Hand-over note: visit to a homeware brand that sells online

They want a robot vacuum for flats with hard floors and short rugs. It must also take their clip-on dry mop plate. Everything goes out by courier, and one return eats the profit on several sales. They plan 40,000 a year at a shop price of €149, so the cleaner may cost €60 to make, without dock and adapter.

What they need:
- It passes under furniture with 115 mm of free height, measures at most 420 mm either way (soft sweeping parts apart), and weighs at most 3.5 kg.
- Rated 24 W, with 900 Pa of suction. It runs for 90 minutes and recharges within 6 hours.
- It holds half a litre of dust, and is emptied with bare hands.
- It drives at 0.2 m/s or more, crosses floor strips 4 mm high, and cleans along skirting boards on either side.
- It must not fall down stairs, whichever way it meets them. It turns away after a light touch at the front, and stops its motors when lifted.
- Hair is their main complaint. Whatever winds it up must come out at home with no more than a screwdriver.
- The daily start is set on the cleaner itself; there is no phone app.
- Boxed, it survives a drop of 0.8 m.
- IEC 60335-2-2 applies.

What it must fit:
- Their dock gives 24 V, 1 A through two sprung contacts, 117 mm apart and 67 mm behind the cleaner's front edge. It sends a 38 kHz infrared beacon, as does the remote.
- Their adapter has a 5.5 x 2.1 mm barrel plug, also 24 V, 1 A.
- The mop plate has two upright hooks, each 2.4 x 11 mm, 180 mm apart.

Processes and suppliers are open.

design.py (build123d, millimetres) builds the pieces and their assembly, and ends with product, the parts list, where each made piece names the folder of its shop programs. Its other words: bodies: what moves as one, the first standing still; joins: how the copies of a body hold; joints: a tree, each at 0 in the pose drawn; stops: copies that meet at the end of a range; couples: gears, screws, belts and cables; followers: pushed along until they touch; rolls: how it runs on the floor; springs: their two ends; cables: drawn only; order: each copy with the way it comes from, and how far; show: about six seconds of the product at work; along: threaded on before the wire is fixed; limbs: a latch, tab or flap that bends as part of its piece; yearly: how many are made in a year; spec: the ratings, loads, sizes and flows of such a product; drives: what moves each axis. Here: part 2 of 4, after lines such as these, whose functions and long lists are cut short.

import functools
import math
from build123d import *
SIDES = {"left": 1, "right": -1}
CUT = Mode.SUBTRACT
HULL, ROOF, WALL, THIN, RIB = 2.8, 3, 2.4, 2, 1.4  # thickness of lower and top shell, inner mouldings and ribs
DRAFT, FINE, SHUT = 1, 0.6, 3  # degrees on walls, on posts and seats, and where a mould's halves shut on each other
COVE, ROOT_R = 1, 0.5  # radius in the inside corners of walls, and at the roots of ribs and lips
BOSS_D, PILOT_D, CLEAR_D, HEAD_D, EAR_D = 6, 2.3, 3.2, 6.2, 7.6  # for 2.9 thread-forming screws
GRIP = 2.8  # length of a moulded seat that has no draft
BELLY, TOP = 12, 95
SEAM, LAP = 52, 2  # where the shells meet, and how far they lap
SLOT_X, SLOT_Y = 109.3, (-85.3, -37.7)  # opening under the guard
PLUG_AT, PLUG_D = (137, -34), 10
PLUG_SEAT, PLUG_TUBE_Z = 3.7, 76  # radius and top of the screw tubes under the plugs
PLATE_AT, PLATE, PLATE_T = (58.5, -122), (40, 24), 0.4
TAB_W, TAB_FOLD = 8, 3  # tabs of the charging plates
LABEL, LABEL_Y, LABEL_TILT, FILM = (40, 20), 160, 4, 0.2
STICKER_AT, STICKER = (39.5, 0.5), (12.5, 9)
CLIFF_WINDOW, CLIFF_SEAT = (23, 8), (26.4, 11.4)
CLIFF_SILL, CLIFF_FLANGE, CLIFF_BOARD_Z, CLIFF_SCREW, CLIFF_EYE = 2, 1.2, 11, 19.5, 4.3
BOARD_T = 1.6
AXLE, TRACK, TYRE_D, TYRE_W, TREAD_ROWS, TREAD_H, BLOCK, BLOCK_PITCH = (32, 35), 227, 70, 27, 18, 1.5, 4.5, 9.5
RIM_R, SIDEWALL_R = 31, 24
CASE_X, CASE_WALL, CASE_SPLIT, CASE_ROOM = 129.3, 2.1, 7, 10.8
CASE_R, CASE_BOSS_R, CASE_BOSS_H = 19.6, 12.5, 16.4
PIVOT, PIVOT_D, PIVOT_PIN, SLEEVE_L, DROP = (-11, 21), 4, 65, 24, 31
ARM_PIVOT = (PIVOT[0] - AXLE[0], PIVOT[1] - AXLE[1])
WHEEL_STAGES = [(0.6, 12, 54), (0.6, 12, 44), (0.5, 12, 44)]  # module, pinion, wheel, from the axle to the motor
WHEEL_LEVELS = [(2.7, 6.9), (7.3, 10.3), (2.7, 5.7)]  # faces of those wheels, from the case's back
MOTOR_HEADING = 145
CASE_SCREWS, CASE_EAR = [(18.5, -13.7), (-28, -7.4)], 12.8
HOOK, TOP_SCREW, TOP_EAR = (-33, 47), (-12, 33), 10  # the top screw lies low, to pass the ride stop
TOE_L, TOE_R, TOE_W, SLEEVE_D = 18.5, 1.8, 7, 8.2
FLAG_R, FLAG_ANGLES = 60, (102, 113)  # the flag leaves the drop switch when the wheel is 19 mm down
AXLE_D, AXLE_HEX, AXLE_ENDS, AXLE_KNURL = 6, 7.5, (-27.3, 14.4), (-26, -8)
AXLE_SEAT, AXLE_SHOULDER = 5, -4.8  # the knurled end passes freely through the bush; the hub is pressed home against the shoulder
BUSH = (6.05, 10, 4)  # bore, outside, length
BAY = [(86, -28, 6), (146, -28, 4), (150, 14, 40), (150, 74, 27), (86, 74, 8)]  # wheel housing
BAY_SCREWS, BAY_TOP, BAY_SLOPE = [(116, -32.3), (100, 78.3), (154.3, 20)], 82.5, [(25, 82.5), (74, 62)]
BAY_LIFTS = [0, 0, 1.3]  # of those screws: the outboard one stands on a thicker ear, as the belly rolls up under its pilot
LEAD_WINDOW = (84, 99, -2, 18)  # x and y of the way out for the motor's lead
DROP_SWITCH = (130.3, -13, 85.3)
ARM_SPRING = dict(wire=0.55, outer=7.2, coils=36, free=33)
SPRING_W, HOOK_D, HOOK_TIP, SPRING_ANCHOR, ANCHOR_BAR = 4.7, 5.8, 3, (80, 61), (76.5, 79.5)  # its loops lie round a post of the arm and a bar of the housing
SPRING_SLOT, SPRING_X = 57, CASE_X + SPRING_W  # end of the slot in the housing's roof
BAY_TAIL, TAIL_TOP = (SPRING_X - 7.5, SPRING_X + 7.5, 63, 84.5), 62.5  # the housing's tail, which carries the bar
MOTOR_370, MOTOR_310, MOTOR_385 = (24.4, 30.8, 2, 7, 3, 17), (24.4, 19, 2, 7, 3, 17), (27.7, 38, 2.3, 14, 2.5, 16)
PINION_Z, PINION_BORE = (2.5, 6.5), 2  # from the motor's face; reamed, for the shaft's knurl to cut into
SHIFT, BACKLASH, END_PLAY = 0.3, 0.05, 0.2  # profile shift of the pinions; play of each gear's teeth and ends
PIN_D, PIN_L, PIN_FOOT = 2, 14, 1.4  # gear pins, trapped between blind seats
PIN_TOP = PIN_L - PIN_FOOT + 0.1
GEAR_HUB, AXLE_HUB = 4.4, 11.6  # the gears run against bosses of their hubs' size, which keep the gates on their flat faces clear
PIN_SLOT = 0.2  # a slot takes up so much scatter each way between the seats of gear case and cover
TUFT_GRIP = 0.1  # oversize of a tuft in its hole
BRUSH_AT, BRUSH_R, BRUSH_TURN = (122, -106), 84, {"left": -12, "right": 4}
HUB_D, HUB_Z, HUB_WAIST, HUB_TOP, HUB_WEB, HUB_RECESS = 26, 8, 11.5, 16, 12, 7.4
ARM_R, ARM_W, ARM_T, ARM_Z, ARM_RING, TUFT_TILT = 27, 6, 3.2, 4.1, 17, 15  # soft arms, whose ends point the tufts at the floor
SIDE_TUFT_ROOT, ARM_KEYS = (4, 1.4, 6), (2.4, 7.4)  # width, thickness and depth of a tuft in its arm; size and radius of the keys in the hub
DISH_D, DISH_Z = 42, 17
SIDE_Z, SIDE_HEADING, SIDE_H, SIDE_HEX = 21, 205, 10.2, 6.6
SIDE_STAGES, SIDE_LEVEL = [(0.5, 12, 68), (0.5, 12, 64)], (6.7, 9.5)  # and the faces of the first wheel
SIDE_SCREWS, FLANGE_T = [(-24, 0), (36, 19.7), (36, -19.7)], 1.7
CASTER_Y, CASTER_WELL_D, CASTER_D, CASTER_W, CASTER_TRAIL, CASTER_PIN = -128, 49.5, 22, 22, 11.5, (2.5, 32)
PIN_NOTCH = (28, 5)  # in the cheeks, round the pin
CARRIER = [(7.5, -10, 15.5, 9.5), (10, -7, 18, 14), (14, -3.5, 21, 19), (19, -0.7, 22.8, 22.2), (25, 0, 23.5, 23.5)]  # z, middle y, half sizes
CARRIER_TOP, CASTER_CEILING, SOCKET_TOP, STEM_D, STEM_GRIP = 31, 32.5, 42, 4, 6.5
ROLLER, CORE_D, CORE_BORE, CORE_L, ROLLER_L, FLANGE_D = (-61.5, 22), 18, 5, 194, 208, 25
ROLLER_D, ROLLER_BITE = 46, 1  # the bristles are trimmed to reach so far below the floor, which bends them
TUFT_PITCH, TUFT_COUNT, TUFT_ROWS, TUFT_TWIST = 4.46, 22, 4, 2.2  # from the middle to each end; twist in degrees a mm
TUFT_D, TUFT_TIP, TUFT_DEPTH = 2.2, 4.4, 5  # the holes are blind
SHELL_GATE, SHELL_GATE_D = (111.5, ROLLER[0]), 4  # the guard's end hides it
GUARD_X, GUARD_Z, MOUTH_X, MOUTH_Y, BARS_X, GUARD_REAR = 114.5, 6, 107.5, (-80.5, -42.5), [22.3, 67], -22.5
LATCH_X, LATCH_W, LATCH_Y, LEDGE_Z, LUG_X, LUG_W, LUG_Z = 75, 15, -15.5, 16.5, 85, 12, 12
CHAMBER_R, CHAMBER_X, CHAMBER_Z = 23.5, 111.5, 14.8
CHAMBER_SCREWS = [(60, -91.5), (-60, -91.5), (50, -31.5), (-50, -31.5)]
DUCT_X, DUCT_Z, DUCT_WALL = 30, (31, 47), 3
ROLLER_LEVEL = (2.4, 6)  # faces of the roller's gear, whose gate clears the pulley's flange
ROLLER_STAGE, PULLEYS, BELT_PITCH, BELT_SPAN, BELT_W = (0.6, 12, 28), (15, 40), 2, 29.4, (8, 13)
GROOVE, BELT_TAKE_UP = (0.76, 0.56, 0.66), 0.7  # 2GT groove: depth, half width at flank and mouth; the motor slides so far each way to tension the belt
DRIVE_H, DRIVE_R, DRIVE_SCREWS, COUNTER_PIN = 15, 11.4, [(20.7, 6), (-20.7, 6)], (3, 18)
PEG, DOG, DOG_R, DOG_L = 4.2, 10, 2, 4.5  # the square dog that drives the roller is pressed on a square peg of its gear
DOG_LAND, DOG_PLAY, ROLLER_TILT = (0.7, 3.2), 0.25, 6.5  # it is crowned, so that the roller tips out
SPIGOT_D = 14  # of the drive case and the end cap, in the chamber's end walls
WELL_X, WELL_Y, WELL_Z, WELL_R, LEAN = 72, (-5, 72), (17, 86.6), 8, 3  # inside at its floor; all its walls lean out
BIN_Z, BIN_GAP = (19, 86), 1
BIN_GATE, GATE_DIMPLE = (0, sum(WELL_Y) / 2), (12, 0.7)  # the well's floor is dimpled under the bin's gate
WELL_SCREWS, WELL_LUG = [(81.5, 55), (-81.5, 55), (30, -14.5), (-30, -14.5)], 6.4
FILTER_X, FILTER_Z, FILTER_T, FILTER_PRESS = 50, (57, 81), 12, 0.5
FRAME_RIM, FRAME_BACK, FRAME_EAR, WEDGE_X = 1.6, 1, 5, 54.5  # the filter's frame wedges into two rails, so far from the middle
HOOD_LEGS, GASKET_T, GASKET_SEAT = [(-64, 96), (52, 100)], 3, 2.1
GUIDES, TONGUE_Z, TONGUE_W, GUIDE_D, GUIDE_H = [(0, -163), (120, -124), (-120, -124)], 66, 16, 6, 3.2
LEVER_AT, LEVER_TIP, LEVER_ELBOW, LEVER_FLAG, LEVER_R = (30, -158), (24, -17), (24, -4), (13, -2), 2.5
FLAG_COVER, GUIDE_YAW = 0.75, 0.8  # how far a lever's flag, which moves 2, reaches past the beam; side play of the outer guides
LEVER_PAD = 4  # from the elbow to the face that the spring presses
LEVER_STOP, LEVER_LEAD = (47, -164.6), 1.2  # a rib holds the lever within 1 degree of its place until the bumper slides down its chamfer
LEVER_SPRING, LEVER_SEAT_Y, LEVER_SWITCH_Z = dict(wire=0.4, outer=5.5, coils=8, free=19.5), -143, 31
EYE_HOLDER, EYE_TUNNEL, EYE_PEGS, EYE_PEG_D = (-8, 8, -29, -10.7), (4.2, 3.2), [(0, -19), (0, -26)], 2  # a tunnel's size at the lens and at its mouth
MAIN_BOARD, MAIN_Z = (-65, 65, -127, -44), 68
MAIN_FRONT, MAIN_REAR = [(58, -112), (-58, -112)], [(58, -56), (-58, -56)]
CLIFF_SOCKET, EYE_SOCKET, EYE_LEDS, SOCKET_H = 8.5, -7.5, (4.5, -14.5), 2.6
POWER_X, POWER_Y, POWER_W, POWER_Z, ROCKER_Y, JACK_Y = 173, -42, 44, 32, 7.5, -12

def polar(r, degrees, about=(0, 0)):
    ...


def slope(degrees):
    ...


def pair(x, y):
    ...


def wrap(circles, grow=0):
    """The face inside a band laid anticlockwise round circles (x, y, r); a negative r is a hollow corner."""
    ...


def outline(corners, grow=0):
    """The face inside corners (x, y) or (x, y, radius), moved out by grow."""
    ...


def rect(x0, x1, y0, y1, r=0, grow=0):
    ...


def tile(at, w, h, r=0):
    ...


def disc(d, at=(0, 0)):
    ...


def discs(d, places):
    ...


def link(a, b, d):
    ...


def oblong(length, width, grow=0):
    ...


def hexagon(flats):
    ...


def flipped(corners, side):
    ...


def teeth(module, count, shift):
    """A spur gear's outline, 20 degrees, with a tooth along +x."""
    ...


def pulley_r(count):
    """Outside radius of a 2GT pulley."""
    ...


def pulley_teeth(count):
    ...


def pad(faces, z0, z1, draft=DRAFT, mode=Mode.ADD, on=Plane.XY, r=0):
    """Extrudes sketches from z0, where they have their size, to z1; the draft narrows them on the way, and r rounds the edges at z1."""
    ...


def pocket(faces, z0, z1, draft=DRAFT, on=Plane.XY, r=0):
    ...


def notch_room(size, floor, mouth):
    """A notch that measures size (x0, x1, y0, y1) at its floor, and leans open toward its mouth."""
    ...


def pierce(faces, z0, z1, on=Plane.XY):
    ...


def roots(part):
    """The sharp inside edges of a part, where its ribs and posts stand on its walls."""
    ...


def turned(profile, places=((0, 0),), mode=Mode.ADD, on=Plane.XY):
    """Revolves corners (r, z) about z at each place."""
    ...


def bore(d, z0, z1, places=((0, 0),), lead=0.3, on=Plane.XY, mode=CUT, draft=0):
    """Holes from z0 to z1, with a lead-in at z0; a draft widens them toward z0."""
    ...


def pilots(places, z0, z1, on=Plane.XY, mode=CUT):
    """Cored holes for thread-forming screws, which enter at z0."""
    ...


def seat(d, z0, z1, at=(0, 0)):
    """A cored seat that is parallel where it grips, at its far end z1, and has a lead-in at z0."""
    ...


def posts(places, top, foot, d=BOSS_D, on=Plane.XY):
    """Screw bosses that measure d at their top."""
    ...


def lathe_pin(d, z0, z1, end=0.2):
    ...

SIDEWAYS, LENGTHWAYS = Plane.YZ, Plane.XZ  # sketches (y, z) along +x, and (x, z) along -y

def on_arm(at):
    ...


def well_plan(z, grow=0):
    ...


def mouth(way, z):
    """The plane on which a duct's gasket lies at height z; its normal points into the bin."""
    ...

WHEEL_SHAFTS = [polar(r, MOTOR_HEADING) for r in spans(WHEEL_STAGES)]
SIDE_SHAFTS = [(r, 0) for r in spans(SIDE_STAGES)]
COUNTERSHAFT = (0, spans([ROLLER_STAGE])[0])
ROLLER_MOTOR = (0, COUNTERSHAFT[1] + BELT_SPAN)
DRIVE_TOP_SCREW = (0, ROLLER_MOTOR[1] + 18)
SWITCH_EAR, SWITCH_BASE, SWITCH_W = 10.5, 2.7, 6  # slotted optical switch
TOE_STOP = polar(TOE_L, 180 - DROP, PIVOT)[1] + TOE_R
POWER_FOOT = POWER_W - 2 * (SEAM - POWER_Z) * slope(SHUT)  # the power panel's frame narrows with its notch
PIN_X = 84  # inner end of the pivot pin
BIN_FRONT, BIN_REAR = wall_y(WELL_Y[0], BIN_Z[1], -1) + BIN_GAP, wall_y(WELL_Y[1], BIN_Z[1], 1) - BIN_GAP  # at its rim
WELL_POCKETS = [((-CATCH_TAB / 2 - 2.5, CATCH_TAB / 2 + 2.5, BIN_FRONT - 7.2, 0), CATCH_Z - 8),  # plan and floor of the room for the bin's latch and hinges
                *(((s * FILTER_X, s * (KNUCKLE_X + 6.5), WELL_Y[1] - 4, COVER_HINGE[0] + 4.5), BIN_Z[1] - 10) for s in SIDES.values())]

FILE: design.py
def make_left_lever():
    x, y = LEVER_ELBOW
    with BuildPart() as lever:
        pad([wrap([(0, 0, 5.5), (x, y, 3)]), link(LEVER_ELBOW, LEVER_TIP, 2 * LEVER_R), rect(x - 4, x + 4, y - 1, y + LEVER_PAD)], 0, 3, 0)
        pad(rect(x - 1.6, x + 1.6, y, y + LEVER_PAD + 3, 0.6), 0, 3, 0)  # the spring's pilot
        pad(tile((LEVER_FLAG[0], LEVER_FLAG[1] - FLAG_COVER + 2), 1.6, 4), 0, -6.5)
        bore(GUIDE_D + 0.15, 3, 0)
        tip = LEVER_TIP[1] - LEVER_R
        pierce(outline([(tip - 1, 2 - LEVER_LEAD), (tip + LEVER_LEAD + 1, 4), (tip - 1, 4)]), x - 4, x + 4, SIDEWAYS)
    return lever.part


def make_right_lever():
    return mirror(make_left_lever(), Plane.YZ)


def eye_tunnels():
    (x, _), (wide, narrow), (_, _, front, rear) = EYE_LEDS, EYE_TUNNEL, EYE_HOLDER
    half = [(wide / 2 + 0.3, rear - 1.2), (wide / 2 + 0.3, front + 9), (narrow / 2, front + 2), (narrow / 2, front - 1)]
    return pad([Pos(s * x, 0) * outline(half + flipped(half, -1)[::-1]) for s in (1, -1)], 0, wide, SHUT, Mode.PRIVATE, r=0.6)


def make_eye_holder():
    top, (_, _, front, rear) = EYE_TUNNEL[0] + 1.2, EYE_HOLDER
    with BuildPart() as holder:
        pad(rect(*EYE_HOLDER, 0.5), 0, top)
        add(eye_tunnels(), mode=CUT)
        pocket(rect(-0.9, 0.9, front + 1.6, rear - 1.6, 0.8), top, 1.2, r=0.6)
        turned(lathe_pin(EYE_PEG_D, -BOARD_T, 0.5, 0.3), EYE_PEGS)
    return holder.part


def make_power_panel():
    high = SEAM - POWER_Z
    frame = lambda r: [(-POWER_FOOT / 2, -high / 2, r), (POWER_FOOT / 2, -high / 2, r), (POWER_W / 2, high / 2, r), (-POWER_W / 2, high / 2, r)]
    with BuildPart() as panel:
        pad(rect(-POWER_W / 2 - 3, POWER_W / 2 + 3, -high / 2 - 2, high / 2), -THIN, 0, 0)
        pad(outline(frame(0)), 0, 7.5)
        pocket(outline(frame(2.6), -1.6), 7.5, 0)
        pierce(outline([(-high / 2 - 1, 4.6), (high / 2, 7.4), (high / 2, 9), (-high / 2 - 1, 9)]), -POWER_W, POWER_W, SIDEWAYS)
        pierce([tile((ROCKER_Y, 0), 19.2, 12.9), disc(8.2, (JACK_Y, 0))], -THIN, 0)  # cut-outs for a KCD1 rocker and an M8 jack
    return panel.part


# ---------------------------------------------------------------- belly fittings

def charging_plate(folded):
    """The plate lies at z = 0; its tabs rise through the floor and are folded over it."""
    t, y, top = PLATE_T, PLATE[1] / 2, HULL + PLATE_T
    reach = y + 2 * t
    tip = [(reach, top, 2 * t), (reach - TAB_FOLD, top), (reach - TAB_FOLD, top - t), (reach - t, top - t, t)]
    straight = top + TAB_FOLD - 4 * t + math.pi / 2 * 1.5 * t
    tab = [(y - 1, 0), (reach, 0, 2 * t), *(tip if folded else [(reach, straight), (reach - t, straight)]), (reach - t, t, t), (y - 1, t)]
    with BuildPart() as plate:
        extrude(tile((0, 0), *PLATE), t)
        pad([outline(flipped(tab, way)) for way in (1, -1)], -TAB_W / 2, TAB_W / 2, 0, on=SIDEWAYS)
    return plate.part


def make_charging_plate():
    return charging_plate(True)


def make_cliff_window():
    top = CLIFF_SILL + CLIFF_FLANGE
    with BuildPart() as window:
        pad(oblong(*CLIFF_SEAT), CLIFF_SILL, top, 0)
        pad(oblong(*CLIFF_WINDOW), CLIFF_SILL, 0.1)
        fields = [tile(at, 7, 5.4, 0.5) for at in pair(CLIFF_EYE, 0)]  # one before each lens, with a bar between
        pocket(fields, top, 1.5)
        pocket(fields, 0.1, 0.45)
    return window.part


def make_cliff_holder():
    z = CLIFF_SILL + CLIFF_FLANGE
    with BuildPart() as holder:
        pad(oblong(*CLIFF_SEAT), z, CLIFF_BOARD_Z)
        pocket([outline(flipped([(0.7, -4.1, 0.5), (11.3, -4.1, 4), (11.3, 4.1, 4), (0.7, 4.1, 0.5)], s)) for s in (1, -1)], CLIFF_BOARD_Z, z)
    return holder.part


def make_plug():
    with BuildPart() as plug:
        turned([(0, 0), (PLUG_D / 2, 0, 0.4), (PLUG_D / 2, 1.2), (PLUG_SEAT + 0.15, 1.2), (PLUG_SEAT + 0.15, 1.2 + GRIP), (3.3, 5.5), (2.2, 5.5), (2.2, 1.6), (0, 1.6)])
    return plug.part


def sheet_piece(face, thickness, holes=()):
    with BuildPart() as piece:
        extrude(face, thickness)
        if holes:
            pierce(list(holes), 0, thickness)
    return piece.part


def make_label():
    return sheet_piece(tile((0, 0), *LABEL, 0.8), FILM)


STICKER_CORNERS = [(x * STICKER[0] / 2, y * STICKER[1] / 2, 4.4) for x, y in ((1, 1), (-1, 1), (-1, -1), (1, -1))]


def make_sticker():
    return sheet_piece(outline(STICKER_CORNERS), FILM)


# ---------------------------------------------------------------- caster

def carrier_sections(inset):
    rows = [(z + inset * (1 - k / (len(CARRIER) - 1)), y, a - inset, b - inset) for k, (z, y, a, b) in enumerate(CARRIER)]
    return [Face(Wire([Edge.make_ellipse(a, b - 0.01, Plane((0, y, z)))])) for z, y, a, b in rows]


def make_caster_carrier():
    half, rear, roof = CASTER_W / 2 + 0.7, CASTER_D / 2 - CASTER_TRAIL + 1.4, CASTER_D + 1.2
    axle = (-CASTER_TRAIL, CASTER_D / 2)
    with BuildPart() as carrier:
        loft(carrier_sections(0))
        for x in (-9.5, 0, 9.5):
            rise = abs(x) / 11
            pad(outline([(0, 6.2 + rise), (7, 8.7 + rise), (15, 12.9 + rise), (15, 17), (0, 12)]), x - 0.6, x + 0.6, 0, on=SIDEWAYS)
        with BuildPart(mode=CUT):  # cored from above
            loft(carrier_sections(2))
            pad(rect(-half - 1.8, half + 1.8, -30, rear + 1.8), 0, CARRIER_TOP, FINE, CUT)
            pocket(rect(-30, 30, -30, -13.3), 0, CARRIER_TOP)
            pocket(rect(-30, 30, -30, axle[0] + PIN_NOTCH[1] / 2 + 2), 0, axle[1] + 4)
        posts([(0, 0)], CARRIER_TOP, 10.5, 8)
        pocket(rect(-half, half, -30, rear, 1.5), 6, roof, FINE, r=COVE)
        pocket(tile((0, axle[0]), *PIN_NOTCH), 6, axle[1] + 2.2, FINE)
        pierce(disc(CASTER_PIN[0] - 0.04, axle), -25, 25, SIDEWAYS)
        seat(STEM_D - 0.09, CARRIER_TOP, CARRIER_TOP - STEM_GRIP - 0.2)
    return carrier.part


def make_caster_roller():
    r, w = CASTER_D / 2, CASTER_W / 2
    with BuildPart() as roller:
        with BuildSketch(Plane.XZ):
            with BuildLine():
                ThreePointArc((r - 2, -w), (r, 0), (r - 2, w))
                Polyline((r - 2, w), (3, w), (3, w + 0.3), (0, w + 0.3), (0, -w - 0.3), (3, -w - 0.3), (3, -w), (r - 2, -w))
            make_face()
        revolve(axis=Axis.Z)
        for way in (1, -1):  # cored from both ends
            turned([(3.2, way * w), (r - 3.6, way * w), (r - 3.8, way * 1.2), (3.5, way * 1.2)], mode=CUT)
            bore(CASTER_PIN[0] + 0.1, way * (w + 0.3), 0, draft=FINE)
    return roller.part


STEM_COLLAR = (CARRIER_TOP, CASTER_CEILING, 3.5)
STEM_GROOVE = (SOCKET_TOP + 0.15, SOCKET_TOP + 0.8, 1.6)


def stem_profile(grooved=True):
    r, (z0, z1, collar), (g0, g1, core) = STEM_D / 2, STEM_COLLAR, STEM_GROOVE
    groove = [(r, g0), (core, g0), (core, g1), (r, g1)] if grooved else []
    foot, top = CARRIER_TOP - STEM_GRIP, g1 + 1.4
    return [(0, foot), (r - 0.3, foot), (r, foot + 0.3), (r, z0), (collar, z0), (collar, z1), (r, z1), *groove, (r, top - 0.3), (r - 0.3, top), (0, top)]


def make_caster_stem():
    with BuildPart() as stem:
        turned(stem_profile())
    return stem.part


# ---------------------------------------------------------------- drive wheels and suspension

def arm_outline(grow=0):
    return wrap([(0, 0, CASE_R), (*WHEEL_SHAFTS[-1], 14.7), (*ARM_PIVOT, 5.5), (-28, -12, -8)], grow)


def arm_ears(d):
    """Screw lugs, each tied to the case's wall."""
    (rear, front), top = CASE_SCREWS, TOP_SCREW
    return [link(rear, (rear[0] * 0.85, rear[1] * 0.85), d), link(front, (front[0], front[1] + 3), d), link(top, (top[0] - 1.5, top[1] - 2.6), d)]


def motor_holes(motor, at, turn):
    return [polar(motor[5] / 2, turn + way * 90, at) for way in (1, -1)]


def pin_caps(places, z0, z1, d=PIN_D):
    """Cones that close the seats of gear pins."""
    turned([(0, z0), (d / 2 + 1.6, z0), (d / 2 + 0.3, z1), (0, z1)], places)


def make_left_gear_case():
    motor, lip = WHEEL_SHAFTS[-1], CASE_SPLIT + 1
    with BuildPart() as case:
        pad([arm_outline(), *arm_ears(6.4)], 0, CASE_SPLIT)
        pad(arm_outline(-1.1), CASE_SPLIT, lip, 0)
        pad(wrap([(*motor, 9), (*HOOK, 3.2), *((*polar(FLAG_R, a, ARM_PIVOT), 3) for a in FLAG_ANGLES)]), 0, THIN)  # flag for the drop switch
        root, toe = (*ARM_PIVOT, SLEEVE_D / 2 - 0.2), (ARM_PIVOT[0] - TOE_L, ARM_PIVOT[1], TOE_R)  # toe that ends the drop, and its gusset
        pad(wrap([root, toe]), THIN, -TOE_W, FINE)
        pocket(wrap([(ARM_PIVOT[0] - reach, ARM_PIVOT[1], r) for reach, r in ((6, 1.4), (12, 0.8))]), -TOE_W, -0.5, FINE)
        pad(wrap([(*ARM_PIVOT, 2), (*polar(19, 105, ARM_PIVOT), 1.5), (*toe[:2], TOE_R - 0.2)]), 0, THIN)
        posts([HOOK], CASE_SPLIT, 1, HOOK_D)  # the spring's post, whose tip the cover carries
        turned(lathe_pin(HOOK_TIP, CASE_SPLIT - 1, TOP_EAR - 0.4, 0.4), [HOOK])
        pocket(arm_outline(-CASE_WALL), lip, THIN, r=COVE)
        posts([ARM_PIVOT], CASE_SPLIT, 1, SLEEVE_D)
        posts([ARM_PIVOT], -SLEEVE_L, 1, SLEEVE_D)
        posts([(0, 0)], -3.2, 1, 14)
        axle_boss, pin_boss = (WHEEL_LEVELS[k][0] - END_PLAY for k in (0, 2))
        posts([(0, 0)], axle_boss, 1, AXLE_HUB + 1.6)
        posts([WHEEL_SHAFTS[1]], pin_boss, 1, GEAR_HUB)
        seat(BUSH[1] - 0.09, axle_boss, THIN - BUSH[2])
        bore(PIVOT_D + 0.15, -SLEEVE_L, lip, [ARM_PIVOT])
        pin_caps(WHEEL_SHAFTS[:2], 0, -PIN_FOOT - 1)
        pocket(disc(MOTOR_370[0] + 0.2, motor), -PIN_FOOT - 1, 0, FINE)
        for at, mouth_z in zip(WHEEL_SHAFTS, (THIN, pin_boss)):
            bore(PIN_D - 0.03, mouth_z, -PIN_FOOT, [at], 0.2)
        pilots(CASE_SCREWS + [TOP_SCREW], CASE_SPLIT, 0)
        pocket(disc(2.2, HOOK), 0, CASE_SPLIT - 1.5, FINE)
        pierce([disc(AXLE_D + 0.8), disc(6.5, motor), *discs(CLEAR_D, motor_holes(MOTOR_370, motor, MOTOR_HEADING))], -4, THIN)
    return case.part


def make_left_gear_cover():
    face, (*ears, top_ear) = CASE_ROOM + THIN, arm_ears(6.4)
    with BuildPart() as cover:
        pad(arm_outline(), CASE_SPLIT, face, FINE)
        chamfer(cover.edges().group_by(Axis.Z)[-1], 0.8)
        pad(ears, CASE_SPLIT, CASE_EAR, FINE)
        pad(top_ear, CASE_SPLIT, TOP_EAR, FINE)
        pad(wrap([(*WHEEL_SHAFTS[-1], 6), (*HOOK, 3.6)]), CASE_SPLIT, TOP_EAR, 0)  # it keeps the spring's loop on its post
        turned([(0, face - 1), (CASE_BOSS_R, face - 1), (CASE_BOSS_R - 0.08, CASE_BOSS_H, 0.8), (0, CASE_BOSS_H)])
        pocket(arm_outline(-CASE_WALL), CASE_SPLIT, CASE_ROOM, FINE)
        posts([ARM_PIVOT], CASE_SPLIT + 1.2, face - 1, SLEEVE_D)
        pierce(arm_outline(-1), CASE_SPLIT, CASE_SPLIT + 1.15)
        turned([(6.9, CASE_ROOM), (CASE_BOSS_R - THIN, CASE_ROOM), (CASE_BOSS_R - THIN - 0.1, CASE_BOSS_H - 1.8), (7, CASE_BOSS_H - 1.8)], mode=CUT)
        seat(BUSH[1] - 0.09, CASE_ROOM, CASE_ROOM + BUSH[2])
        bore(PIVOT_D + 0.15, face, CASE_SPLIT, [ARM_PIVOT], draft=FINE)
        pin_caps(WHEEL_SHAFTS[:2], face, PIN_TOP + 1.1)
        pin_boss = WHEEL_LEVELS[1][1] + END_PLAY
        posts(WHEEL_SHAFTS[:1], pin_boss, face - 1, GEAR_HUB)
        bore(PIN_D + 0.04, pin_boss, PIN_TOP, WHEEL_SHAFTS[:1], 0.25)
        # the first gear's pin lies in a slot along the line of the shafts, whose flanks bear the teeth's force
        slot = lambda grow: link(*(polar(way * PIN_SLOT, MOTOR_HEADING, WHEEL_SHAFTS[1]) for way in (1, -1)), PIN_D + 0.04 + 2 * grow)
        pierce(slot(0), CASE_ROOM, PIN_TOP)
        pocket(slot(0.25), CASE_ROOM, CASE_ROOM + 0.25, 45)
        pocket(discs(CLEAR_D + 0.12, CASE_SCREWS), CASE_EAR, CASE_SPLIT, FINE)
        pierce([disc(CLEAR_D, TOP_SCREW), disc(HOOK_TIP + 0.2, HOOK)], CASE_SPLIT, TOP_EAR)
    return cover.part


def make_right_gear_case():
    return mirror(make_left_gear_case(), Plane.XY)


def make_right_gear_cover():
    return mirror(make_left_gear_cover(), Plane.XY)


def cluster(wheel, wheel_z, pinion, pinion_z, ends):
    """A wheel and a pinion in one, on a gear pin; wheel and pinion are stages."""
    with BuildPart() as gear:
        pad(teeth(wheel[0], wheel[2], -SHIFT), *wheel_z, 0)
        pad(teeth(pinion[0], pinion[1], SHIFT), *pinion_z, 0)
        pad(disc(GEAR_HUB), *ends, 0)
        bore(PIN_D + 0.1, ends[1], ends[0], lead=0.2)
    return gear.part


GEAR_ENDS = (THIN + END_PLAY, CASE_ROOM - END_PLAY)


def make_first_gear():
    z0, z1 = WHEEL_LEVELS[2]
    return cluster(WHEEL_STAGES[2], (z0, z1), WHEEL_STAGES[1], (z1, 10.4), (z0, GEAR_ENDS[1]))


def make_second_gear():
    z0, z1 = WHEEL_LEVELS[1]
    return cluster(WHEEL_STAGES[1], (z0, z1), WHEEL_STAGES[0], (2.4, z0), (GEAR_ENDS[0], z1))


def make_axle_gear():
    (module, _, count), (z0, z1) = WHEEL_STAGES[0], WHEEL_LEVELS[0]
    with BuildPart() as gear:
        pad(teeth(module, count, -SHIFT), z0, z1, 0)
        turned([(6, z0 + 2.2), (12.9, z0 + 2.2), (13, z1), (AXLE_HUB / 2, z1)], mode=CUT)
        pad(disc(AXLE_HUB), z0, GEAR_ENDS[1], FINE)
        pierce(hexagon(AXLE_HEX + 0.08), *GEAR_ENDS)
        bore(AXLE_HEX + 1.4, z0, z0 + 0.6)
    return gear.part


def make_pinion():
    module, count, _ = WHEEL_STAGES[-1]
    with BuildPart() as pinion:
        pad(teeth(module, count, SHIFT), *PINION_Z, 0)
        bore(PINION_BORE, *PINION_Z[::-1], lead=0.15)
    return pinion.part


def make_bush():
    inner, outer, length = BUSH
    with BuildPart() as bush:
        turned([(inner / 2, 0), (outer / 2 - 0.4, 0), (outer / 2 - 0.15, 0.2), (outer / 2, 0.2), (outer / 2, length - 0.2), (outer / 2 - 0.15, length - 0.2), (outer / 2 - 0.4, length), (inner / 2, length)])
    return bush.part


def axle_profile(lead=0.4):
    (z0, z1), r, seat_r = AXLE_ENDS, AXLE_D / 2 - 0.01, AXLE_SEAT / 2 - 0.01
    return [(0, z0), (seat_r - lead, z0), (seat_r, z0 + lead), (seat_r, AXLE_SHOULDER), (r, AXLE_SHOULDER), (r, z1 - lead), (r - lead, z1), (0, z1)]


def make_axle():
    with BuildPart() as axle:
        turned(axle_profile())
        pad(hexagon(AXLE_HEX), *GEAR_ENDS, 0)
    return axle.part


HUB_MOUTH = CASE_X + AXLE_SHOULDER - TRACK / 2


def make_wheel_hub():
    """z runs outboard from the middle of the tyre."""
    w, r = TYRE_W / 2, RIM_R
    with BuildPart() as hub:
        turned([(0, -w - 2), (14, -w - 1.6), (SIDEWALL_R - 0.3, -w + 0.4, 1), (SIDEWALL_R - 0.2, -w + 2.4), (r - 0.2, -w + 2.4, 0.8), (r + 0.05, w - 0.4), (r + 1.8, w - 0.4), (r + 1.8, w + 1.2),
                (r - 1.9, w + 1.2), (r - 2.2, -w + 4.4, COVE), (SIDEWALL_R - 2, -w + 4.4, COVE), (SIDEWALL_R - 2.1, -w + 2.1, COVE), (14, -w + 0.4), (0, -w)])
        posts([(0, 0)], HUB_MOUTH, -w - 0.5, 10)
        with BuildPart():  # spokes
            with PolarLocations(0, 6):
                pad(rect(4.5, r, -0.85, 0.85), -w - 1, 4, FINE)
            turned([(0, -w - 1), (14, -w - 0.6), (SIDEWALL_R - 1.2, -w + 1.2), (SIDEWALL_R - 1.2, -w + 3.4), (r - 1.2, -w + 3.4), (r - 1.2, w), (0, w)], mode=Mode.INTERSECT)
        fillet(roots(hub.part), ROOT_R)
        bore(AXLE_SEAT - 0.1, HUB_MOUTH, -w + 0.6, lead=0.2)
    return hub.part


def make_tyre():
    w, r = TYRE_W / 2, TYRE_D / 2 - TREAD_H
    with BuildPart() as tyre:
        turned([(SIDEWALL_R, -w + 2.4), (SIDEWALL_R, -w, 0.8), (r, -w, 2), (r, w - 0.4), (RIM_R - 0.6, w - 0.4), (RIM_R - 0.85, -w + 2.4, 0.8)])
        block = lambda z: outline([(r - 1, z - BLOCK / 2), (TYRE_D / 2, z - BLOCK / 2 + 0.2), (TYRE_D / 2, z + BLOCK / 2 - 0.2), (r - 1, z + BLOCK / 2)])
        bar = outline([(r - 1, -w + 1.2), (TYRE_D / 2 - 0.4, -w + 1.8), (TYRE_D / 2 - 0.4, w - 1), (r - 1, w - 0.8)])
        row = [Solid.revolve(Rot(0, 0, -3.7) * (Plane.XZ * block(0.3 + k * BLOCK_PITCH)), 7.4, Axis.Z) for k in (-1, 0, 1)]
        row.append(Solid.revolve(Rot(0, 0, 180 / TREAD_ROWS - 1.1) * (Plane.XZ * bar), 2.2, Axis.Z))
        with PolarLocations(0, TREAD_ROWS):
            add(row)
    return tyre.part


def bay_room(inset, z0, r=0):
    """The wheel housing's body, so far inside its skin; r rounds the edge of its roof."""
    (y0, top), (y1, low) = BAY_SLOPE
    with BuildPart() as room:
        pad(outline(BAY, -inset), z0, BAY_TOP + 1, FINE)
        pad(outline([(-40, 0), (y1 + 12, 0), (y1 + 12, low - 12 * (top - low) / (y1 - y0)), (y0, top, 20), (-40, top)], -inset), 80, 160, 0, Mode.INTERSECT, SIDEWAYS)
        if r:
            fillet([edge for edge in room.edges() if edge.bounding_box().min.Z > z0 + 1], r)
        pad(rect(*BAY_TAIL[:2], SPRING_SLOT - 10, BAY_TAIL[3], 3, -inset), z0, TAIL_TOP - inset, FINE)
    return room.part


def bay_notches():
    """For the arm's toe and flag, the motor's lead and the pivot pin."""
    front, rim = BAY[0][1], PIVOT[1] - 1
    return [notch_room((CASE_X - TOE_W - 0.6, CASE_X + 2.2, front - 0.5, front + 3), TOE_STOP, rim),
            notch_room((CASE_X - 0.7, CASE_X + THIN + 0.7, front, front + 12.5), BAY_TOP + 1, rim),
            *pad(rect(*LEAD_WINDOW, 2, 0.3), BAY_TOP + 1, BAY_TOP - 10, SHUT, Mode.PRIVATE),
            *(pad(disc(PIVOT_D + 0.04, PIVOT), x, x + 10, 0, Mode.PRIVATE, SIDEWAYS)[0] for x in (PIN_X - 1, PIN_X + PIVOT_PIN - 7))]


def make_left_wheel_housing():
    z, (x, y, switch_z) = PIVOT[1], DROP_SWITCH
    with BuildPart() as housing:
        add(bay_room(0, z))
        for at, (dx, dy), lift in zip(BAY_SCREWS, [(0, 4), (0, -4), (-4, 0)], BAY_LIFTS):
            pad(link(at, (at[0] + dx, at[1] + dy), EAR_D), z, z + WALL + lift)
        add(bay_room(WALL, z - 0.01, 0.8), mode=CUT)
        pad(rect(CASE_X + CASE_ROOM + THIN + 0.6, 148.5, AXLE[0] - 1.6, AXLE[0] + 1.6), BAY_TOP - 4, AXLE[1] + CASE_BOSS_R - 0.02, FINE)  # stop at ride height
        posts([(x - SWITCH_EAR, y)], switch_z, BAY_TOP - 1, 6.4)
        posts([(x - SWITCH_EAR, y)], BAY_TOP - 5, BAY_TOP - 1, 6.2)
        snug = SWITCH_W / 2 + 0.1  # the switch's towers fit the roof, which keeps it from turning
        pierce([rect(CASE_X - 1, CASE_X + CASE_ROOM + THIN, y - snug, SPRING_SLOT, 1), rect(x - 7, x + 7, y - snug, y + snug),
                rect(SPRING_X - 4.2, SPRING_X + 4.2, SPRING_SLOT - 2, ANCHOR_BAR[0], 0.5), rect(SPRING_X - 1.5, SPRING_X + 1.5, ANCHOR_BAR[1], ANCHOR_BAR[1] + 1.8)], 55, TOP)
        add(bay_notches(), mode=CUT)
        pierce(discs(CLEAR_D, BAY_SCREWS), z, z + WALL + max(BAY_LIFTS))
        pilots([(x - SWITCH_EAR, y)], switch_z, BAY_TOP - 5)
    return housing.part


def make_right_wheel_housing():
    return mirror(make_left_wheel_housing(), Plane.YZ)


def coil(spring, length):
    with BuildPart() as tube:
        Cylinder(spring["outer"] / 2, length, align=(Align.CENTER, Align.CENTER, Align.MIN))
        Hole(spring["outer"] / 2 - spring["wire"])
    return tube.part


SPRING_WAY = (Vector(0, *SPRING_ANCHOR) - Vector(0, *on_arm(HOOK))).normalized()
HOOK_REACH = (HOOK_D + ARM_SPRING["wire"]) / 2 + 0.05  # the loop bears on the far side of its post
SPRING_START = Vector(SPRING_X, *on_arm(HOOK)) - SPRING_WAY * HOOK_REACH
ARM_SPRING_L = round(math.dist(SPRING_ANCHOR, on_arm(HOOK)) + HOOK_REACH, 1)
LEVER_SPRING_L = LEVER_SEAT_Y - (LEVER_AT[1] + LEVER_ELBOW[1] + LEVER_PAD)


def make_arm_spring():
    return coil(ARM_SPRING, ARM_SPRING_L)


def make_lever_spring():
    return coil(LEVER_SPRING, LEVER_SPRING_L)


# ---------------------------------------------------------------- side brushes

def side_outline(grow=0):
    return wrap([(0, 0, 20), (SIDE_SHAFTS[0][0], -0.5, 19), (*SIDE_SHAFTS[1], 14), (SIDE_SHAFTS[0][0], 0.5, 19)], grow)

def side_ears():
    return [link(at, (at[0] * 0.85, at[1] * 0.6), EAR_D) for at in SIDE_SCREWS]


def make_side_case():
    with BuildPart() as case:
        pad(side_outline(), SIDE_H, 0, r=COVE + THIN)
        pad(side_ears(), SIDE_H - FLANGE_T, SIDE_H, 0)
        pocket(side_outline(-THIN), SIDE_H, THIN, r=COVE)
        posts([(0, 0)], DISH_Z + 1 - SIDE_Z, 1, 12)
        bore(8.15, THIN, DISH_Z + 1 - SIDE_Z, draft=FINE)
        pin_caps(SIDE_SHAFTS[:1], 0, -PIN_FOOT - 1)
        bore(PIN_D - 0.03, THIN, -PIN_FOOT, SIDE_SHAFTS[:1], 0.2)
        pierce(discs(CLEAR_D, SIDE_SCREWS), 0, SIDE_H)
    return case.part


def make_side_lid():
    motor = SIDE_SHAFTS[1]
    with BuildPart() as lid:
        pad([side_outline(), *side_ears()], SIDE_H, SIDE_H + THIN, 0)
        with BuildPart():  # lip
            pad(side_outline(-THIN - 0.1), SIDE_H, SIDE_H - 1.2, 5)
            pierce([side_outline(-THIN - 1.2), rect(8, 60, -25, 25)], 0, SIDE_H)
        bore(5.2, SIDE_H, SIDE_H + THIN)
        pin_caps(SIDE_SHAFTS[:1], SIDE_H + THIN, PIN_TOP + 1.1)
        pin_boss = SIDE_LEVEL[1] + END_PLAY
        posts(SIDE_SHAFTS[:1], pin_boss, SIDE_H + 1, GEAR_HUB)
        bore(PIN_D + 0.04, pin_boss, PIN_TOP, SIDE_SHAFTS[:1], 0.25)
        pierce([disc(6.5, motor), *discs(CLEAR_D, SIDE_SCREWS + motor_holes(MOTOR_310, motor, 0))], SIDE_H, SIDE_H + THIN)
    return lid.part


def make_side_gear():
    z0, z1 = SIDE_LEVEL
    return cluster(SIDE_STAGES[1], (z0, z1), SIDE_STAGES[0], (2.4, z0), (GEAR_ENDS[0], z1))


def make_brush_gear():
    module, _, count = SIDE_STAGES[0]
    shoulder, peg = HUB_TOP - SIDE_Z, HUB_WEB - SIDE_Z
    with BuildPart() as gear:
        pad(teeth(module, count, -SHIFT), 2.6, 6.1, 0)
        turned([(3.5, 4.6), (13.9, 4.6), (14, 6.1), (3.4, 6.1)], mode=CUT)
        turned([(0, shoulder), (3.92, shoulder), (4, THIN + END_PLAY), (5.5, THIN + END_PLAY), (5.5, 3), (3.4, 3), (3.3, SIDE_H - END_PLAY), (2.5, SIDE_H - END_PLAY), (2.5, SIDE_H + 1.7), (2.2, SIDE_H + 2), (0, SIDE_H + 2)])
        pad(hexagon(SIDE_HEX), shoulder, peg, FINE)
        pilots([(0, 0)], peg, SIDE_H + 2)
    return gear.part


def tuft_seat(turn):
    """The frame of a side tuft: x runs out along it from the arm's end, down toward the floor."""
    return Rot(0, 0, turn) * Pos(ARM_R, 0, ARM_Z) * Rot(0, TUFT_TILT, 0)


ARM_LEVEL = HUB_Z - ARM_T / 2
ARM_LINE = [(HUB_RECESS / 2 + 1.5, ARM_LEVEL), (ARM_R - (ARM_LEVEL - ARM_Z) / slope(TUFT_TILT), ARM_LEVEL), (ARM_R, ARM_Z)]  # middle of an arm: radius, height
ARM_KEY_PLACES = [polar(ARM_KEYS[1], 120 * k) for k in range(3)]
HUB_FLOOR = HUB_Z + 1.6
HUB_PROFILE = [(0, HUB_Z), (10, HUB_Z, 6), (HUB_D / 2, HUB_Z + 2.4, 2), (HUB_D / 2, HUB_WAIST), (HUB_D / 2 - 0.1, HUB_TOP), (0, HUB_TOP)]


def make_brush_hub():
    r = HUB_D / 2
    with BuildPart() as hub:
        turned(HUB_PROFILE)
        turned([(5.6, HUB_TOP), (r - 1.9, HUB_TOP), (r - 2, HUB_FLOOR + 1.6), (9.2, HUB_FLOOR), (5.7, HUB_FLOOR)], mode=CUT)
        pocket(hexagon(SIDE_HEX + 0.12), HUB_TOP, HUB_WEB, FINE)
        pocket(disc(HUB_RECESS), HUB_Z, HUB_WEB - 1.8)
        pierce([disc(CLEAR_D), *discs(ARM_KEYS[0], ARM_KEY_PLACES)], HUB_Z, HUB_TOP)
    return hub.part


def tuft_root(length):
    """A side tuft as it lies in the mould: straight, and so far out of its arm."""
    w, t, depth = SIDE_TUFT_ROOT
    return pad(oblong(w, t), -depth, length, 0, Mode.PRIVATE, SIDEWAYS)[0]


def make_brush_arms():
    """Soft rubber, moulded over the hub and the tufts' roots; an arm gives 4 mm under 1 N, and rides over rugs and sills."""
    w, t = ARM_W / 2, ARM_T / 2
    half = [(w - 0.3, -t), (w, 0), (w - 0.3, t)]
    section = outline(half + flipped(half, -1)[::-1])
    with BuildPart() as arms:
        with PolarLocations(0, 3):
            add(Solid.make_loft([(SIDEWAYS.offset(x) * Pos(0, z) * section).outer_wire() for x, z in ARM_LINE], ruled=True))
        turned([(HUB_RECESS / 2, HUB_Z), (ARM_RING / 2, HUB_Z), (ARM_RING / 2 + 0.1, ARM_LEVEL), (ARM_RING / 2 - 2, HUB_Z - ARM_T), (HUB_RECESS / 2 + 0.1, HUB_Z - ARM_T)])
        with BuildPart():  # roots, which follow the hub's rounding
            with PolarLocations(0, 3):
                pad(rect(ARM_LINE[0][0], HUB_D, -w - 0.2, w + 0.2), HUB_WAIST, HUB_Z - ARM_T)
            pad(disc(HUB_D - 0.4), HUB_WAIST, HUB_Z - ARM_T, DRAFT, Mode.INTERSECT)
            turned(HUB_PROFILE, mode=CUT)
        key, head = ARM_KEYS[0] / 2, ARM_KEYS[0] / 2 + 0.4  # headed keys through the hub's floor
        turned([(0, HUB_Z), (key, HUB_Z), (key, HUB_FLOOR), (head, HUB_FLOOR), (head - 0.1, HUB_WAIST), (0, HUB_WAIST)], ARM_KEY_PLACES)
        add([tuft_seat(120 * k) * tuft_root(1) for k in range(3)], mode=CUT)
    return arms.part


def make_side_tuft():
    (w, t, _), tip = SIDE_TUFT_ROOT, []
    for k in range(4):
        y = 2.8 * (k - 1.5)
        tip += [(BRUSH_R - 0.1 * abs(y), y - 1.1), (BRUSH_R - 0.1 * abs(y), y + 1.1)] + [(ARM_R + 30, (y + 1.4) * 0.7)] * (k < 3)
    start, low, floor = ARM_R + 0.5, ARM_Z - t / 2 - 0.5 * slope(TUFT_TILT), 0.02
    touch = start + (low - floor) / slope(TUFT_TILT)
    with BuildPart() as tuft:
        pad(outline([(start, w / 2 + 0.1), (start, -w / 2 - 0.1), *tip]), 0, HUB_Z, 0)
        pad(outline([(start, low - 0.1), (touch, floor, 60), (BRUSH_R + 1, floor), (BRUSH_R + 1, floor + 0.5), (touch + 3.5, floor + 0.5, 60), (start, low + t + 0.1)]), -10, 10, 0, Mode.INTERSECT, LENGTHWAYS)
        add(tuft_seat(0) * tuft_root(1.2))
    return tuft.part


FELT, ROLLER_FELT = (12, 7.6, 2), (14, AXLE_D - 0.7, 1.5)  # outside, bore and thickness
CAP_X = ROLLER_L / 2 + ROLLER_FELT[2]


def make_felt_washer():
    return sheet_piece(disc(FELT[0]), FELT[2], [disc(FELT[1])])


def make_roller_felt():
    return sheet_piece(disc(ROLLER_FELT[0]), ROLLER_FELT[2], [disc(ROLLER_FELT[1])])


# ---------------------------------------------------------------- roller, chamber and guard

def hood_section(r, lean):
    """The chamber's arch, as (y, z); its legs lean out by so many degrees and run into it without a kink, or lean in below the axis."""
    (y, z), foot = ROLLER, CHAMBER_Z - 0.01 * (lean > 0)
    half, level = polar(r, max(lean, 0), (0, z))
    spread = half + (level - foot) * slope(lean)
    return Face(Wire([Edge.make_three_point_arc((y + half, level), (y, z + r), (y - half, level)),
                      *Wire.make_polygon([(y - half, level), (y - spread, foot), (y + spread, foot), (y + half, level)], close=False).edges()]))


def duct_bore():
    return pad(rect(-DUCT_X, DUCT_X, *DUCT_Z, 2), 0, 57, FINE, Mode.PRIVATE, LENGTHWAYS)[0]


def boss_hole():
    """Takes the countershaft's boss, which keeps the drive case from turning."""
    return pad(disc(BOSS_D + 0.3, (ROLLER[0], ROLLER[1] + COUNTERSHAFT[1])), CHAMBER_X + 1, CHAMBER_X - 2.8, FINE, Mode.PRIVATE, SIDEWAYS)[0]


def make_chamber():
    (y, z), r, outer = ROLLER, CHAMBER_R, CHAMBER_R + THIN
    duct = rect(-DUCT_X, DUCT_X, *DUCT_Z, 2, DUCT_WALL + 0.3)
    with BuildPart() as chamber:
        pad(hood_section(outer, -DRAFT), -CHAMBER_X, CHAMBER_X, 0, on=SIDEWAYS)
        pad(duct, -y - 1.5, 2, FINE, on=LENGTHWAYS)
        split(bisect_by=mouth(-1, sum(DUCT_Z) / 2), keep=Keep.BOTTOM)
        fillet(roots(chamber.part), COVE)
        pad([link(at, (at[0], y), EAR_D) for at in CHAMBER_SCREWS], z, z + WALL)
        posts(MAIN_REAR, MAIN_Z, z + r - 2)
        posts([(y + u, z + v) for u, v in DRIVE_SCREWS], CHAMBER_X + DRIVE_H - FLANGE_T, CHAMBER_X - 1, on=SIDEWAYS)
        with BuildPart(mode=CUT) as hollow:
            pad(hood_section(r, DRAFT), -CHAMBER_X, CHAMBER_X, 0, on=SIDEWAYS)
            pad(rect(-CHAMBER_X + 1.9, CHAMBER_X - 1.9, y - 30, y + 30), CHAMBER_Z - 1, SEAM, FINE, Mode.INTERSECT)
            fillet([edge for edge in hollow.edges() if edge.bounding_box().size.X < 1 and (edge @ 0.5).Z > CHAMBER_Z + 1], COVE)
        add(duct_bore(), mode=CUT)
        for s in SIDES.values():  # seats of the drive case and the end cap
            pierce(wrap([(y, z, SPIGOT_D / 2 + 0.15), (y, z - 10, SPIGOT_D / 2 + 0.35)]), s * (CHAMBER_X - 3), s * (CHAMBER_X + 1), SIDEWAYS)
        add(boss_hole(), mode=CUT)
        pierce(discs(CLEAR_D, CHAMBER_SCREWS), z, z + WALL)
        pilots(MAIN_REAR, MAIN_Z, z + outer)
        pilots([(y + u, z + v) for u, v in DRIVE_SCREWS], CHAMBER_X + DRIVE_H - FLANGE_T, CHAMBER_X + 0.5, on=SIDEWAYS)
    return chamber.part


def drive_outline(grow=0):
    return wrap([(0, 0, DRIVE_R), (0.5, COUNTERSHAFT[1], 16.3), (*ROLLER_MOTOR, 14.5), (-0.5, COUNTERSHAFT[1], 16.3)], grow)


def drive_ears():
    return [link(at, (at[0] * 0.6, at[1] + 2), EAR_D) for at in DRIVE_SCREWS] + [link(DRIVE_TOP_SCREW, (0, DRIVE_TOP_SCREW[1] - 4), 6.4)]


def make_drive_case():
    with BuildPart() as case:
        pad(drive_outline(), DRIVE_H, 0, r=COVE + 1)
        pad(drive_ears()[:2], DRIVE_H - FLANGE_T, DRIVE_H, 0)
        pad(drive_ears()[2], DRIVE_H, DRIVE_H - 9)
        pocket(drive_outline(-1.9), DRIVE_H, THIN, FINE, r=COVE)
        posts([(0, 0)], THIN - 2 * BUSH[2], 1, SPIGOT_D)
        for mouth_z in (THIN, THIN - 2 * BUSH[2]):
            bore(BUSH[1] - 0.1, mouth_z, THIN - BUSH[2], draft=FINE)
        posts([COUNTERSHAFT], -PIN_FOOT - 1, 1)
        bore(COUNTER_PIN[0] - 0.04, THIN, -PIN_FOOT, [COUNTERSHAFT], 0.2)
        pilots([DRIVE_TOP_SCREW], DRIVE_H, DRIVE_H - 9)
        slots = [(ROLLER_MOTOR, 10.1), *((at, 2.7) for at in motor_holes(MOTOR_385, ROLLER_MOTOR, 90))]
        pierce([link((x, y - BELT_TAKE_UP), (x, y + BELT_TAKE_UP), d) for (x, y), d in slots], 0, THIN)
        pierce(discs(CLEAR_D, DRIVE_SCREWS), 0, DRIVE_H)
    return case.part


def make_drive_cover():
    with BuildPart() as cover:
        pad([drive_outline(), *drive_ears()], DRIVE_H, DRIVE_H + THIN, 0)
        with BuildPart():  # lip
            pad(drive_outline(-2), DRIVE_H, DRIVE_H - 1.2, 5)
            pierce(drive_outline(-3.1), 0, DRIVE_H)
        top = COUNTER_PIN[1] - PIN_FOOT + 0.1
        pin_caps([COUNTERSHAFT], DRIVE_H + THIN, top + 1.2, COUNTER_PIN[0])
        bore(COUNTER_PIN[0] + 0.04, DRIVE_H, top, [COUNTERSHAFT])
        pierce(discs(CLEAR_D, DRIVE_SCREWS + [DRIVE_TOP_SCREW]), DRIVE_H, DRIVE_H + THIN)
    return cover.part


def make_roller_gear():
    module, _, count = ROLLER_STAGE
    end = ROLLER_L / 2 - CHAMBER_X
    with BuildPart() as gear:
        pad(teeth(module, count, -SHIFT), *ROLLER_LEVEL, 0)
        turned([(0, end), (AXLE_D / 2 - 0.25, end), (AXLE_D / 2 - 0.03, -5.5), (AXLE_D / 2 - 0.03, THIN + END_PLAY), (4.6, THIN + END_PLAY), (4.6, 3), (0, 3)])
        pad(tile((0, 0), PEG, PEG, 0.5), end, end - DOG_L + 1, FINE)
        pad(tile((0, 0), PEG - 0.1, PEG - 0.1, 0.5), end - DOG_L + 1, end - DOG_L, 10)
        pocket(disc(2.6), ROLLER_LEVEL[1], end + 1.5, FINE)
    return gear.part


def make_drive_dog():
    """z runs from the gear's shoulder into the roller."""
    square = tile((0, 0), DOG, DOG, DOG_R)
    with BuildPart() as dog:
        pad(square, *DOG_LAND, 0)
        pad(square, DOG_LAND[0], 0, 10)
        pad(square, DOG_LAND[1], DOG_L, 25)
        pocket(tile((0, 0), PEG - 0.08, PEG - 0.08, 0.46), 0, DOG_L, FINE)
    return dog.part


def make_counter_pulley():
    module, count, _ = ROLLER_STAGE
    r = pulley_r(PULLEYS[1])
    with BuildPart() as pulley:
        pad(teeth(module, count, SHIFT), 2.4, 6.6, 0)
        pad(disc(2 * r + 2.4), 6.6, BELT_W[0] - 0.2, 0)
        pad(pulley_teeth(PULLEYS[1]), BELT_W[0] - 0.2, BELT_W[1] + 0.4, 0)
        turned([(3.3, 8.6), (r - 2.4, 8.6), (r - 2.2, DRIVE_H), (3.1, DRIVE_H)], mode=CUT)
        turned([(0, THIN + END_PLAY), (2.9, THIN + END_PLAY), (2.9, DRIVE_H - END_PLAY), (0, DRIVE_H - END_PLAY)])
        bore(COUNTER_PIN[0] + 0.1, DRIVE_H - END_PLAY, THIN, lead=0.2)
    return pulley.part


def make_motor_pulley():
    with BuildPart() as pulley:
        pad(pulley_teeth(PULLEYS[0]), 5.5, BELT_W[1] + 0.2, 0)
        pad(disc(2 * pulley_r(PULLEYS[0]) + 2.8), BELT_W[1] + 0.2, DRIVE_H - 0.3, 0)
        bore(MOTOR_385[2] - 0.025, 5.5, DRIVE_H, lead=0.2)
    return pulley.part


def make_belt():
    loop = [(*COUNTERSHAFT, pulley_r(PULLEYS[1])), (*ROLLER_MOTOR, pulley_r(PULLEYS[0]))]
    with BuildPart() as belt:
        pad(wrap(loop, 0.75), *BELT_W, 0)
        pierce(wrap(loop, 0.01), *BELT_W)
    return belt.part


TUFT_X = [k * TUFT_PITCH for k in range(TUFT_COUNT) if all(abs(k * TUFT_PITCH - bar) > TUFT_PITCH / 2 for bar in BARS_X)]
TUFT_SETS = [[(along, 360 * row / TUFT_ROWS + TUFT_TWIST * x - 20) for along in sorted({x, -x})] for row in range(TUFT_ROWS) for x in TUFT_X]  # along, round
TUFTS = [tuft for alike in TUFT_SETS for tuft in alike]


def tuft_frame(along, angle):
    """z points out of the roller."""
    return Plane((0, 0, along), (0, 0, 1), (*polar(1, angle), 0))


def make_roller_tube():
    with BuildPart() as tube:
        Cylinder(CORE_D / 2, CORE_L)
        Hole(CORE_BORE / 2)
        add([s for t in TUFTS for s in pad(disc(TUFT_D), CORE_D / 2 - TUFT_DEPTH, CORE_D, 0, Mode.PRIVATE, tuft_frame(*t))], mode=CUT)
    return tube.part


def make_roller_tuft():
    foot, core, root = CORE_D / 2 - TUFT_DEPTH, CORE_D / 2, (TUFT_D + TUFT_GRIP) / 2
    tip = math.sqrt((ROLLER_D / 2 - ROLLER_BITE) ** 2 - (TUFT_TIP / 2) ** 2)
    with BuildPart() as tuft:
        turned([(0, foot), (root, foot), (root, core + 0.2), (TUFT_TIP / 2, tip), (0, tip)])
    return tuft.part


PLUG_L, PLUG_FLOOR = (ROLLER_L - CORE_L) / 2, 1.8


def roller_plug():
    """z runs outward from the tube's end."""
    pilot, r = CORE_BORE / 2 - 0.05, CORE_D / 2
    with BuildPart() as plug:
        turned([(1.1, -5), (pilot - 0.4, -5), (pilot - 0.06, -4.6), (pilot, 0), (r - 0.1, 0), (r, PLUG_L - THIN), (FLANGE_D / 2, PLUG_L - THIN), (FLANGE_D / 2, PLUG_L), (0, PLUG_L), (0, 0), (1, 0)])
    return plug.part


def make_drive_plug():
    with BuildPart() as plug:
        add(roller_plug())
        pocket(tile((0, 0), DOG + DOG_PLAY + 0.05, DOG + DOG_PLAY + 0.05, DOG_R), PLUG_L, PLUG_FLOOR, FINE)
    return plug.part


def make_idle_plug():
    with BuildPart() as plug:
        add(roller_plug())
        seat(AXLE_D - 0.09, PLUG_L, PLUG_FLOOR)
        turned([(5.2, PLUG_L), (6.7, PLUG_L), (6.6, PLUG_FLOOR), (5.3, PLUG_FLOOR)], mode=CUT)
    return plug.part


def make_end_cap():
    """z runs outward from the roller's felt washer."""
    wall, foot = CHAMBER_X - 2.2 - CAP_X, GUARD_Z + THIN + 0.1 - ROLLER[1]
    with BuildPart() as cap:
        pad(outline([(-9, foot, 1), (9, foot, 1), (9, 9, 6), (-9, 9, 6)]), 0, wall - 0.4, DRAFT)
        posts([(0, 0)], CHAMBER_X - 0.2 - CAP_X, 1, SPIGOT_D)
        bore(BUSH[1] - 0.09, 0, BUSH[2])
        pocket(disc(7), 0, BUSH[2] + 0.5)
    return cap.part


def make_guard():
    z, top, (front, rear) = GUARD_Z, GUARD_Z + THIN, MOUTH_Y
    nose, catch = SLOT_Y[0] + 0.2, LEDGE_Z + 0.1
    profile = [(nose, top - 0.6), (front, z), (-31.4, z), (-28, BELLY - THIN, COVE), (GUARD_REAR, BELLY - THIN), (GUARD_REAR, BELLY), (-29, BELLY), (-32.4, top, COVE), (nose, top)]
    latch = [(GUARD_REAR - 1.7, BELLY - 1), (GUARD_REAR - 0.1, BELLY - 1), (GUARD_REAR + 0.2, 25, 1), (LATCH_Y - 3.6, 25, 1), (LATCH_Y - 2.6, catch), (LATCH_Y - 2.5, BELLY - THIN), (LATCH_Y - 0.1, BELLY - THIN),
             (LATCH_Y, catch), (LATCH_Y + 1, catch), (LATCH_Y + 1, catch + 0.5), (LATCH_Y - 1.1, catch + 3), (LATCH_Y - 2.1, 26.4, 2.3), (GUARD_REAR - 1.2, 26.4, 2.3)]
    lug = [(nose, top - 0.3), (nose + 2.2, top - 0.3), (nose + 2, LUG_Z + 1.5), (nose - 3, LUG_Z + 1.3), (nose - 3, LUG_Z), (nose - 0.1, LUG_Z)]
    with BuildPart() as guard:
        pad(outline(profile), -GUARD_X, GUARD_X, 0, on=SIDEWAYS)
        pad(outline([(-GUARD_X, front - 1), (2 - GUARD_X, nose - 1), (2 - GUARD_X, -90), (GUARD_X - 2, -90), (GUARD_X - 2, nose - 1), (GUARD_X, front - 1), (GUARD_X, -26.5), (GUARD_X - 6, GUARD_REAR), (-GUARD_X + 6, GUARD_REAR), (-GUARD_X, -26.5)]), 0, SEAM, 0, Mode.INTERSECT)
        pad([rect(-MOUTH_X, MOUTH_X, nose + 0.3, front), rect(-MOUTH_X, MOUTH_X, rear, SLOT_Y[1] - 0.4)], top, top + 2.2)
        fillet(roots(guard.part).filter_by(Axis.X).filter_by_position(Axis.Z, top - 0.1, top + 0.1).filter_by_position(Axis.Y, rear + 1, SLOT_Y[1]), 0.4)
        pocket(disc(SHELL_GATE_D + 0.4, SHELL_GATE), top, top - 0.6)  # room for the lower shell's gate
        pierce(rect(-MOUTH_X, MOUTH_X, front, rear), 0, top + 3)
        pierce(outline([(front, top + 0.2), (rear, top + 0.2), (rear + 2, top + 3), (front - 2, top + 3)]), -MOUTH_X, MOUTH_X, SIDEWAYS)  # room for the bristles
        pad([tile(at, 3, rear - front + 2) for x in BARS_X for at in pair(x, ROLLER[0])], top, z, 6)
        for x in (s * x for x in (*BARS_X, MOUTH_X + 0.9) for s in SIDES.values()):  # ribs along the bars and the mouth's ends, which run up the front lip
            pad(outline([(nose + 0.4, top - 0.4), (nose + 0.4, top - 1.2), (front, z - 0.6), (rear - 0.3, z - 0.6), (rear - 0.3, z + 0.5), (front, z + 0.5)]), x - 0.7, x + 0.7, 0, on=SIDEWAYS)
        for section, x, w, foot in ((latch, LATCH_X, LATCH_W, BELLY - THIN), (lug, LUG_X, LUG_W, z)):
            for s in SIDES.values():
                with BuildPart():
                    pad(outline(section), s * x - w, s * x + w, 0, on=SIDEWAYS)
                    pad(tile((s * x, -50), w, 100), foot, 30, SHUT, Mode.INTERSECT)
    return guard.part


BLADE_X, BLADE_Y, BLADE_Z = 112, MOUTH_Y[1] + 0.2, 0.02  # the lip trails a little, and wipes the floor
BLADE = [(BLADE_Y, GUARD_Z), (BLADE_Y, GUARD_Z - 1.2), (BLADE_Y + 1, BLADE_Z), (BLADE_Y + 1.6, BLADE_Z), (BLADE_Y + 1.2, GUARD_Z - 1.4), (BLADE_Y + 5, GUARD_Z - 1), (BLADE_Y + 5, GUARD_Z)]


def make_blade():
    with BuildPart() as blade:
        pad(outline(BLADE), -BLADE_X, BLADE_X, 0, on=SIDEWAYS)
    return blade.part


# ---------------------------------------------------------------- bin and air path

def well_body(inset, z0, z1):
    pad(well_plan(z1, inset), z1, z0, LEAN)


def well_notches():
    """Room for the chamber's duct, open downward, and for the hood, open upward."""
    return [notch_room((-DUCT_X - 4.2, DUCT_X + 4.2, WELL_Y[0] - 7, WELL_Y[0] - 0.8), DUCT_Z[1] + 4.4, WELL_Z[0] - 1),
            notch_room((-FILTER_X - 4, FILTER_X + 4, WELL_Y[1] + 0.7, WELL_Y[1] + 14), FILTER_Z[0] - 3.6, WELL_Z[1])]


def make_bin_well():
    z0, z1 = WELL_Z
    with BuildPart() as well:
        well_body(WALL, z0, z1)
        fillet(well.edges().group_by(Axis.Z)[0], COVE + THIN)
        ties = [(x - math.copysign(4, x), y) if abs(x) > WELL_X else (x, y + 4) for x, y in WELL_SCREWS]
        pad([link(at, tie, WELL_LUG) for at, tie in zip(WELL_SCREWS, ties)], z1, z1 - 9)
        for size, floor in WELL_POCKETS:
            pad(rect(*size, 1, THIN), z1, floor - THIN)
            pocket(rect(*size, 1), z1, floor)
        pocket(well_plan(z1), z1, BIN_Z[0], LEAN, r=COVE)
        pocket(disc(GATE_DIMPLE[0], BIN_GATE), BIN_Z[0], BIN_Z[0] - GATE_DIMPLE[1], 70)
        add(well_notches(), mode=CUT)
        pilots(WELL_SCREWS, z1, z1 - 9)
    return well.part


FILTER_PLANE = mouth(1, sum(FILTER_Z) / 2).offset(GASKET_SEAT + THIN)  # the inside of the bin's rear wall
FILTER_H = FILTER_Z[1] - FILTER_Z[0]
FRAME_ENDS = [FILTER_PLANE.from_local_coords((0, way * (FILTER_H / 2 + FRAME_RIM), FRAME_BACK)).Z for way in (-1, 1)]
LATCH_FACE = BIN_FRONT - 0.3  # inner face of the cover's latch


def grille(z):
    """Five windows, whose rim and bars bear the filter."""
    return [tile((19 * k, z), 17, FILTER_H - 6, 1) for k in range(-2, 3)]


def bin_windows(way):
    """Sketches (x, z) of the openings in the bin's front or rear wall."""
    return grille(sum(FILTER_Z) / 2) if way > 0 else [rect(-DUCT_X, DUCT_X, *DUCT_Z, 2)]
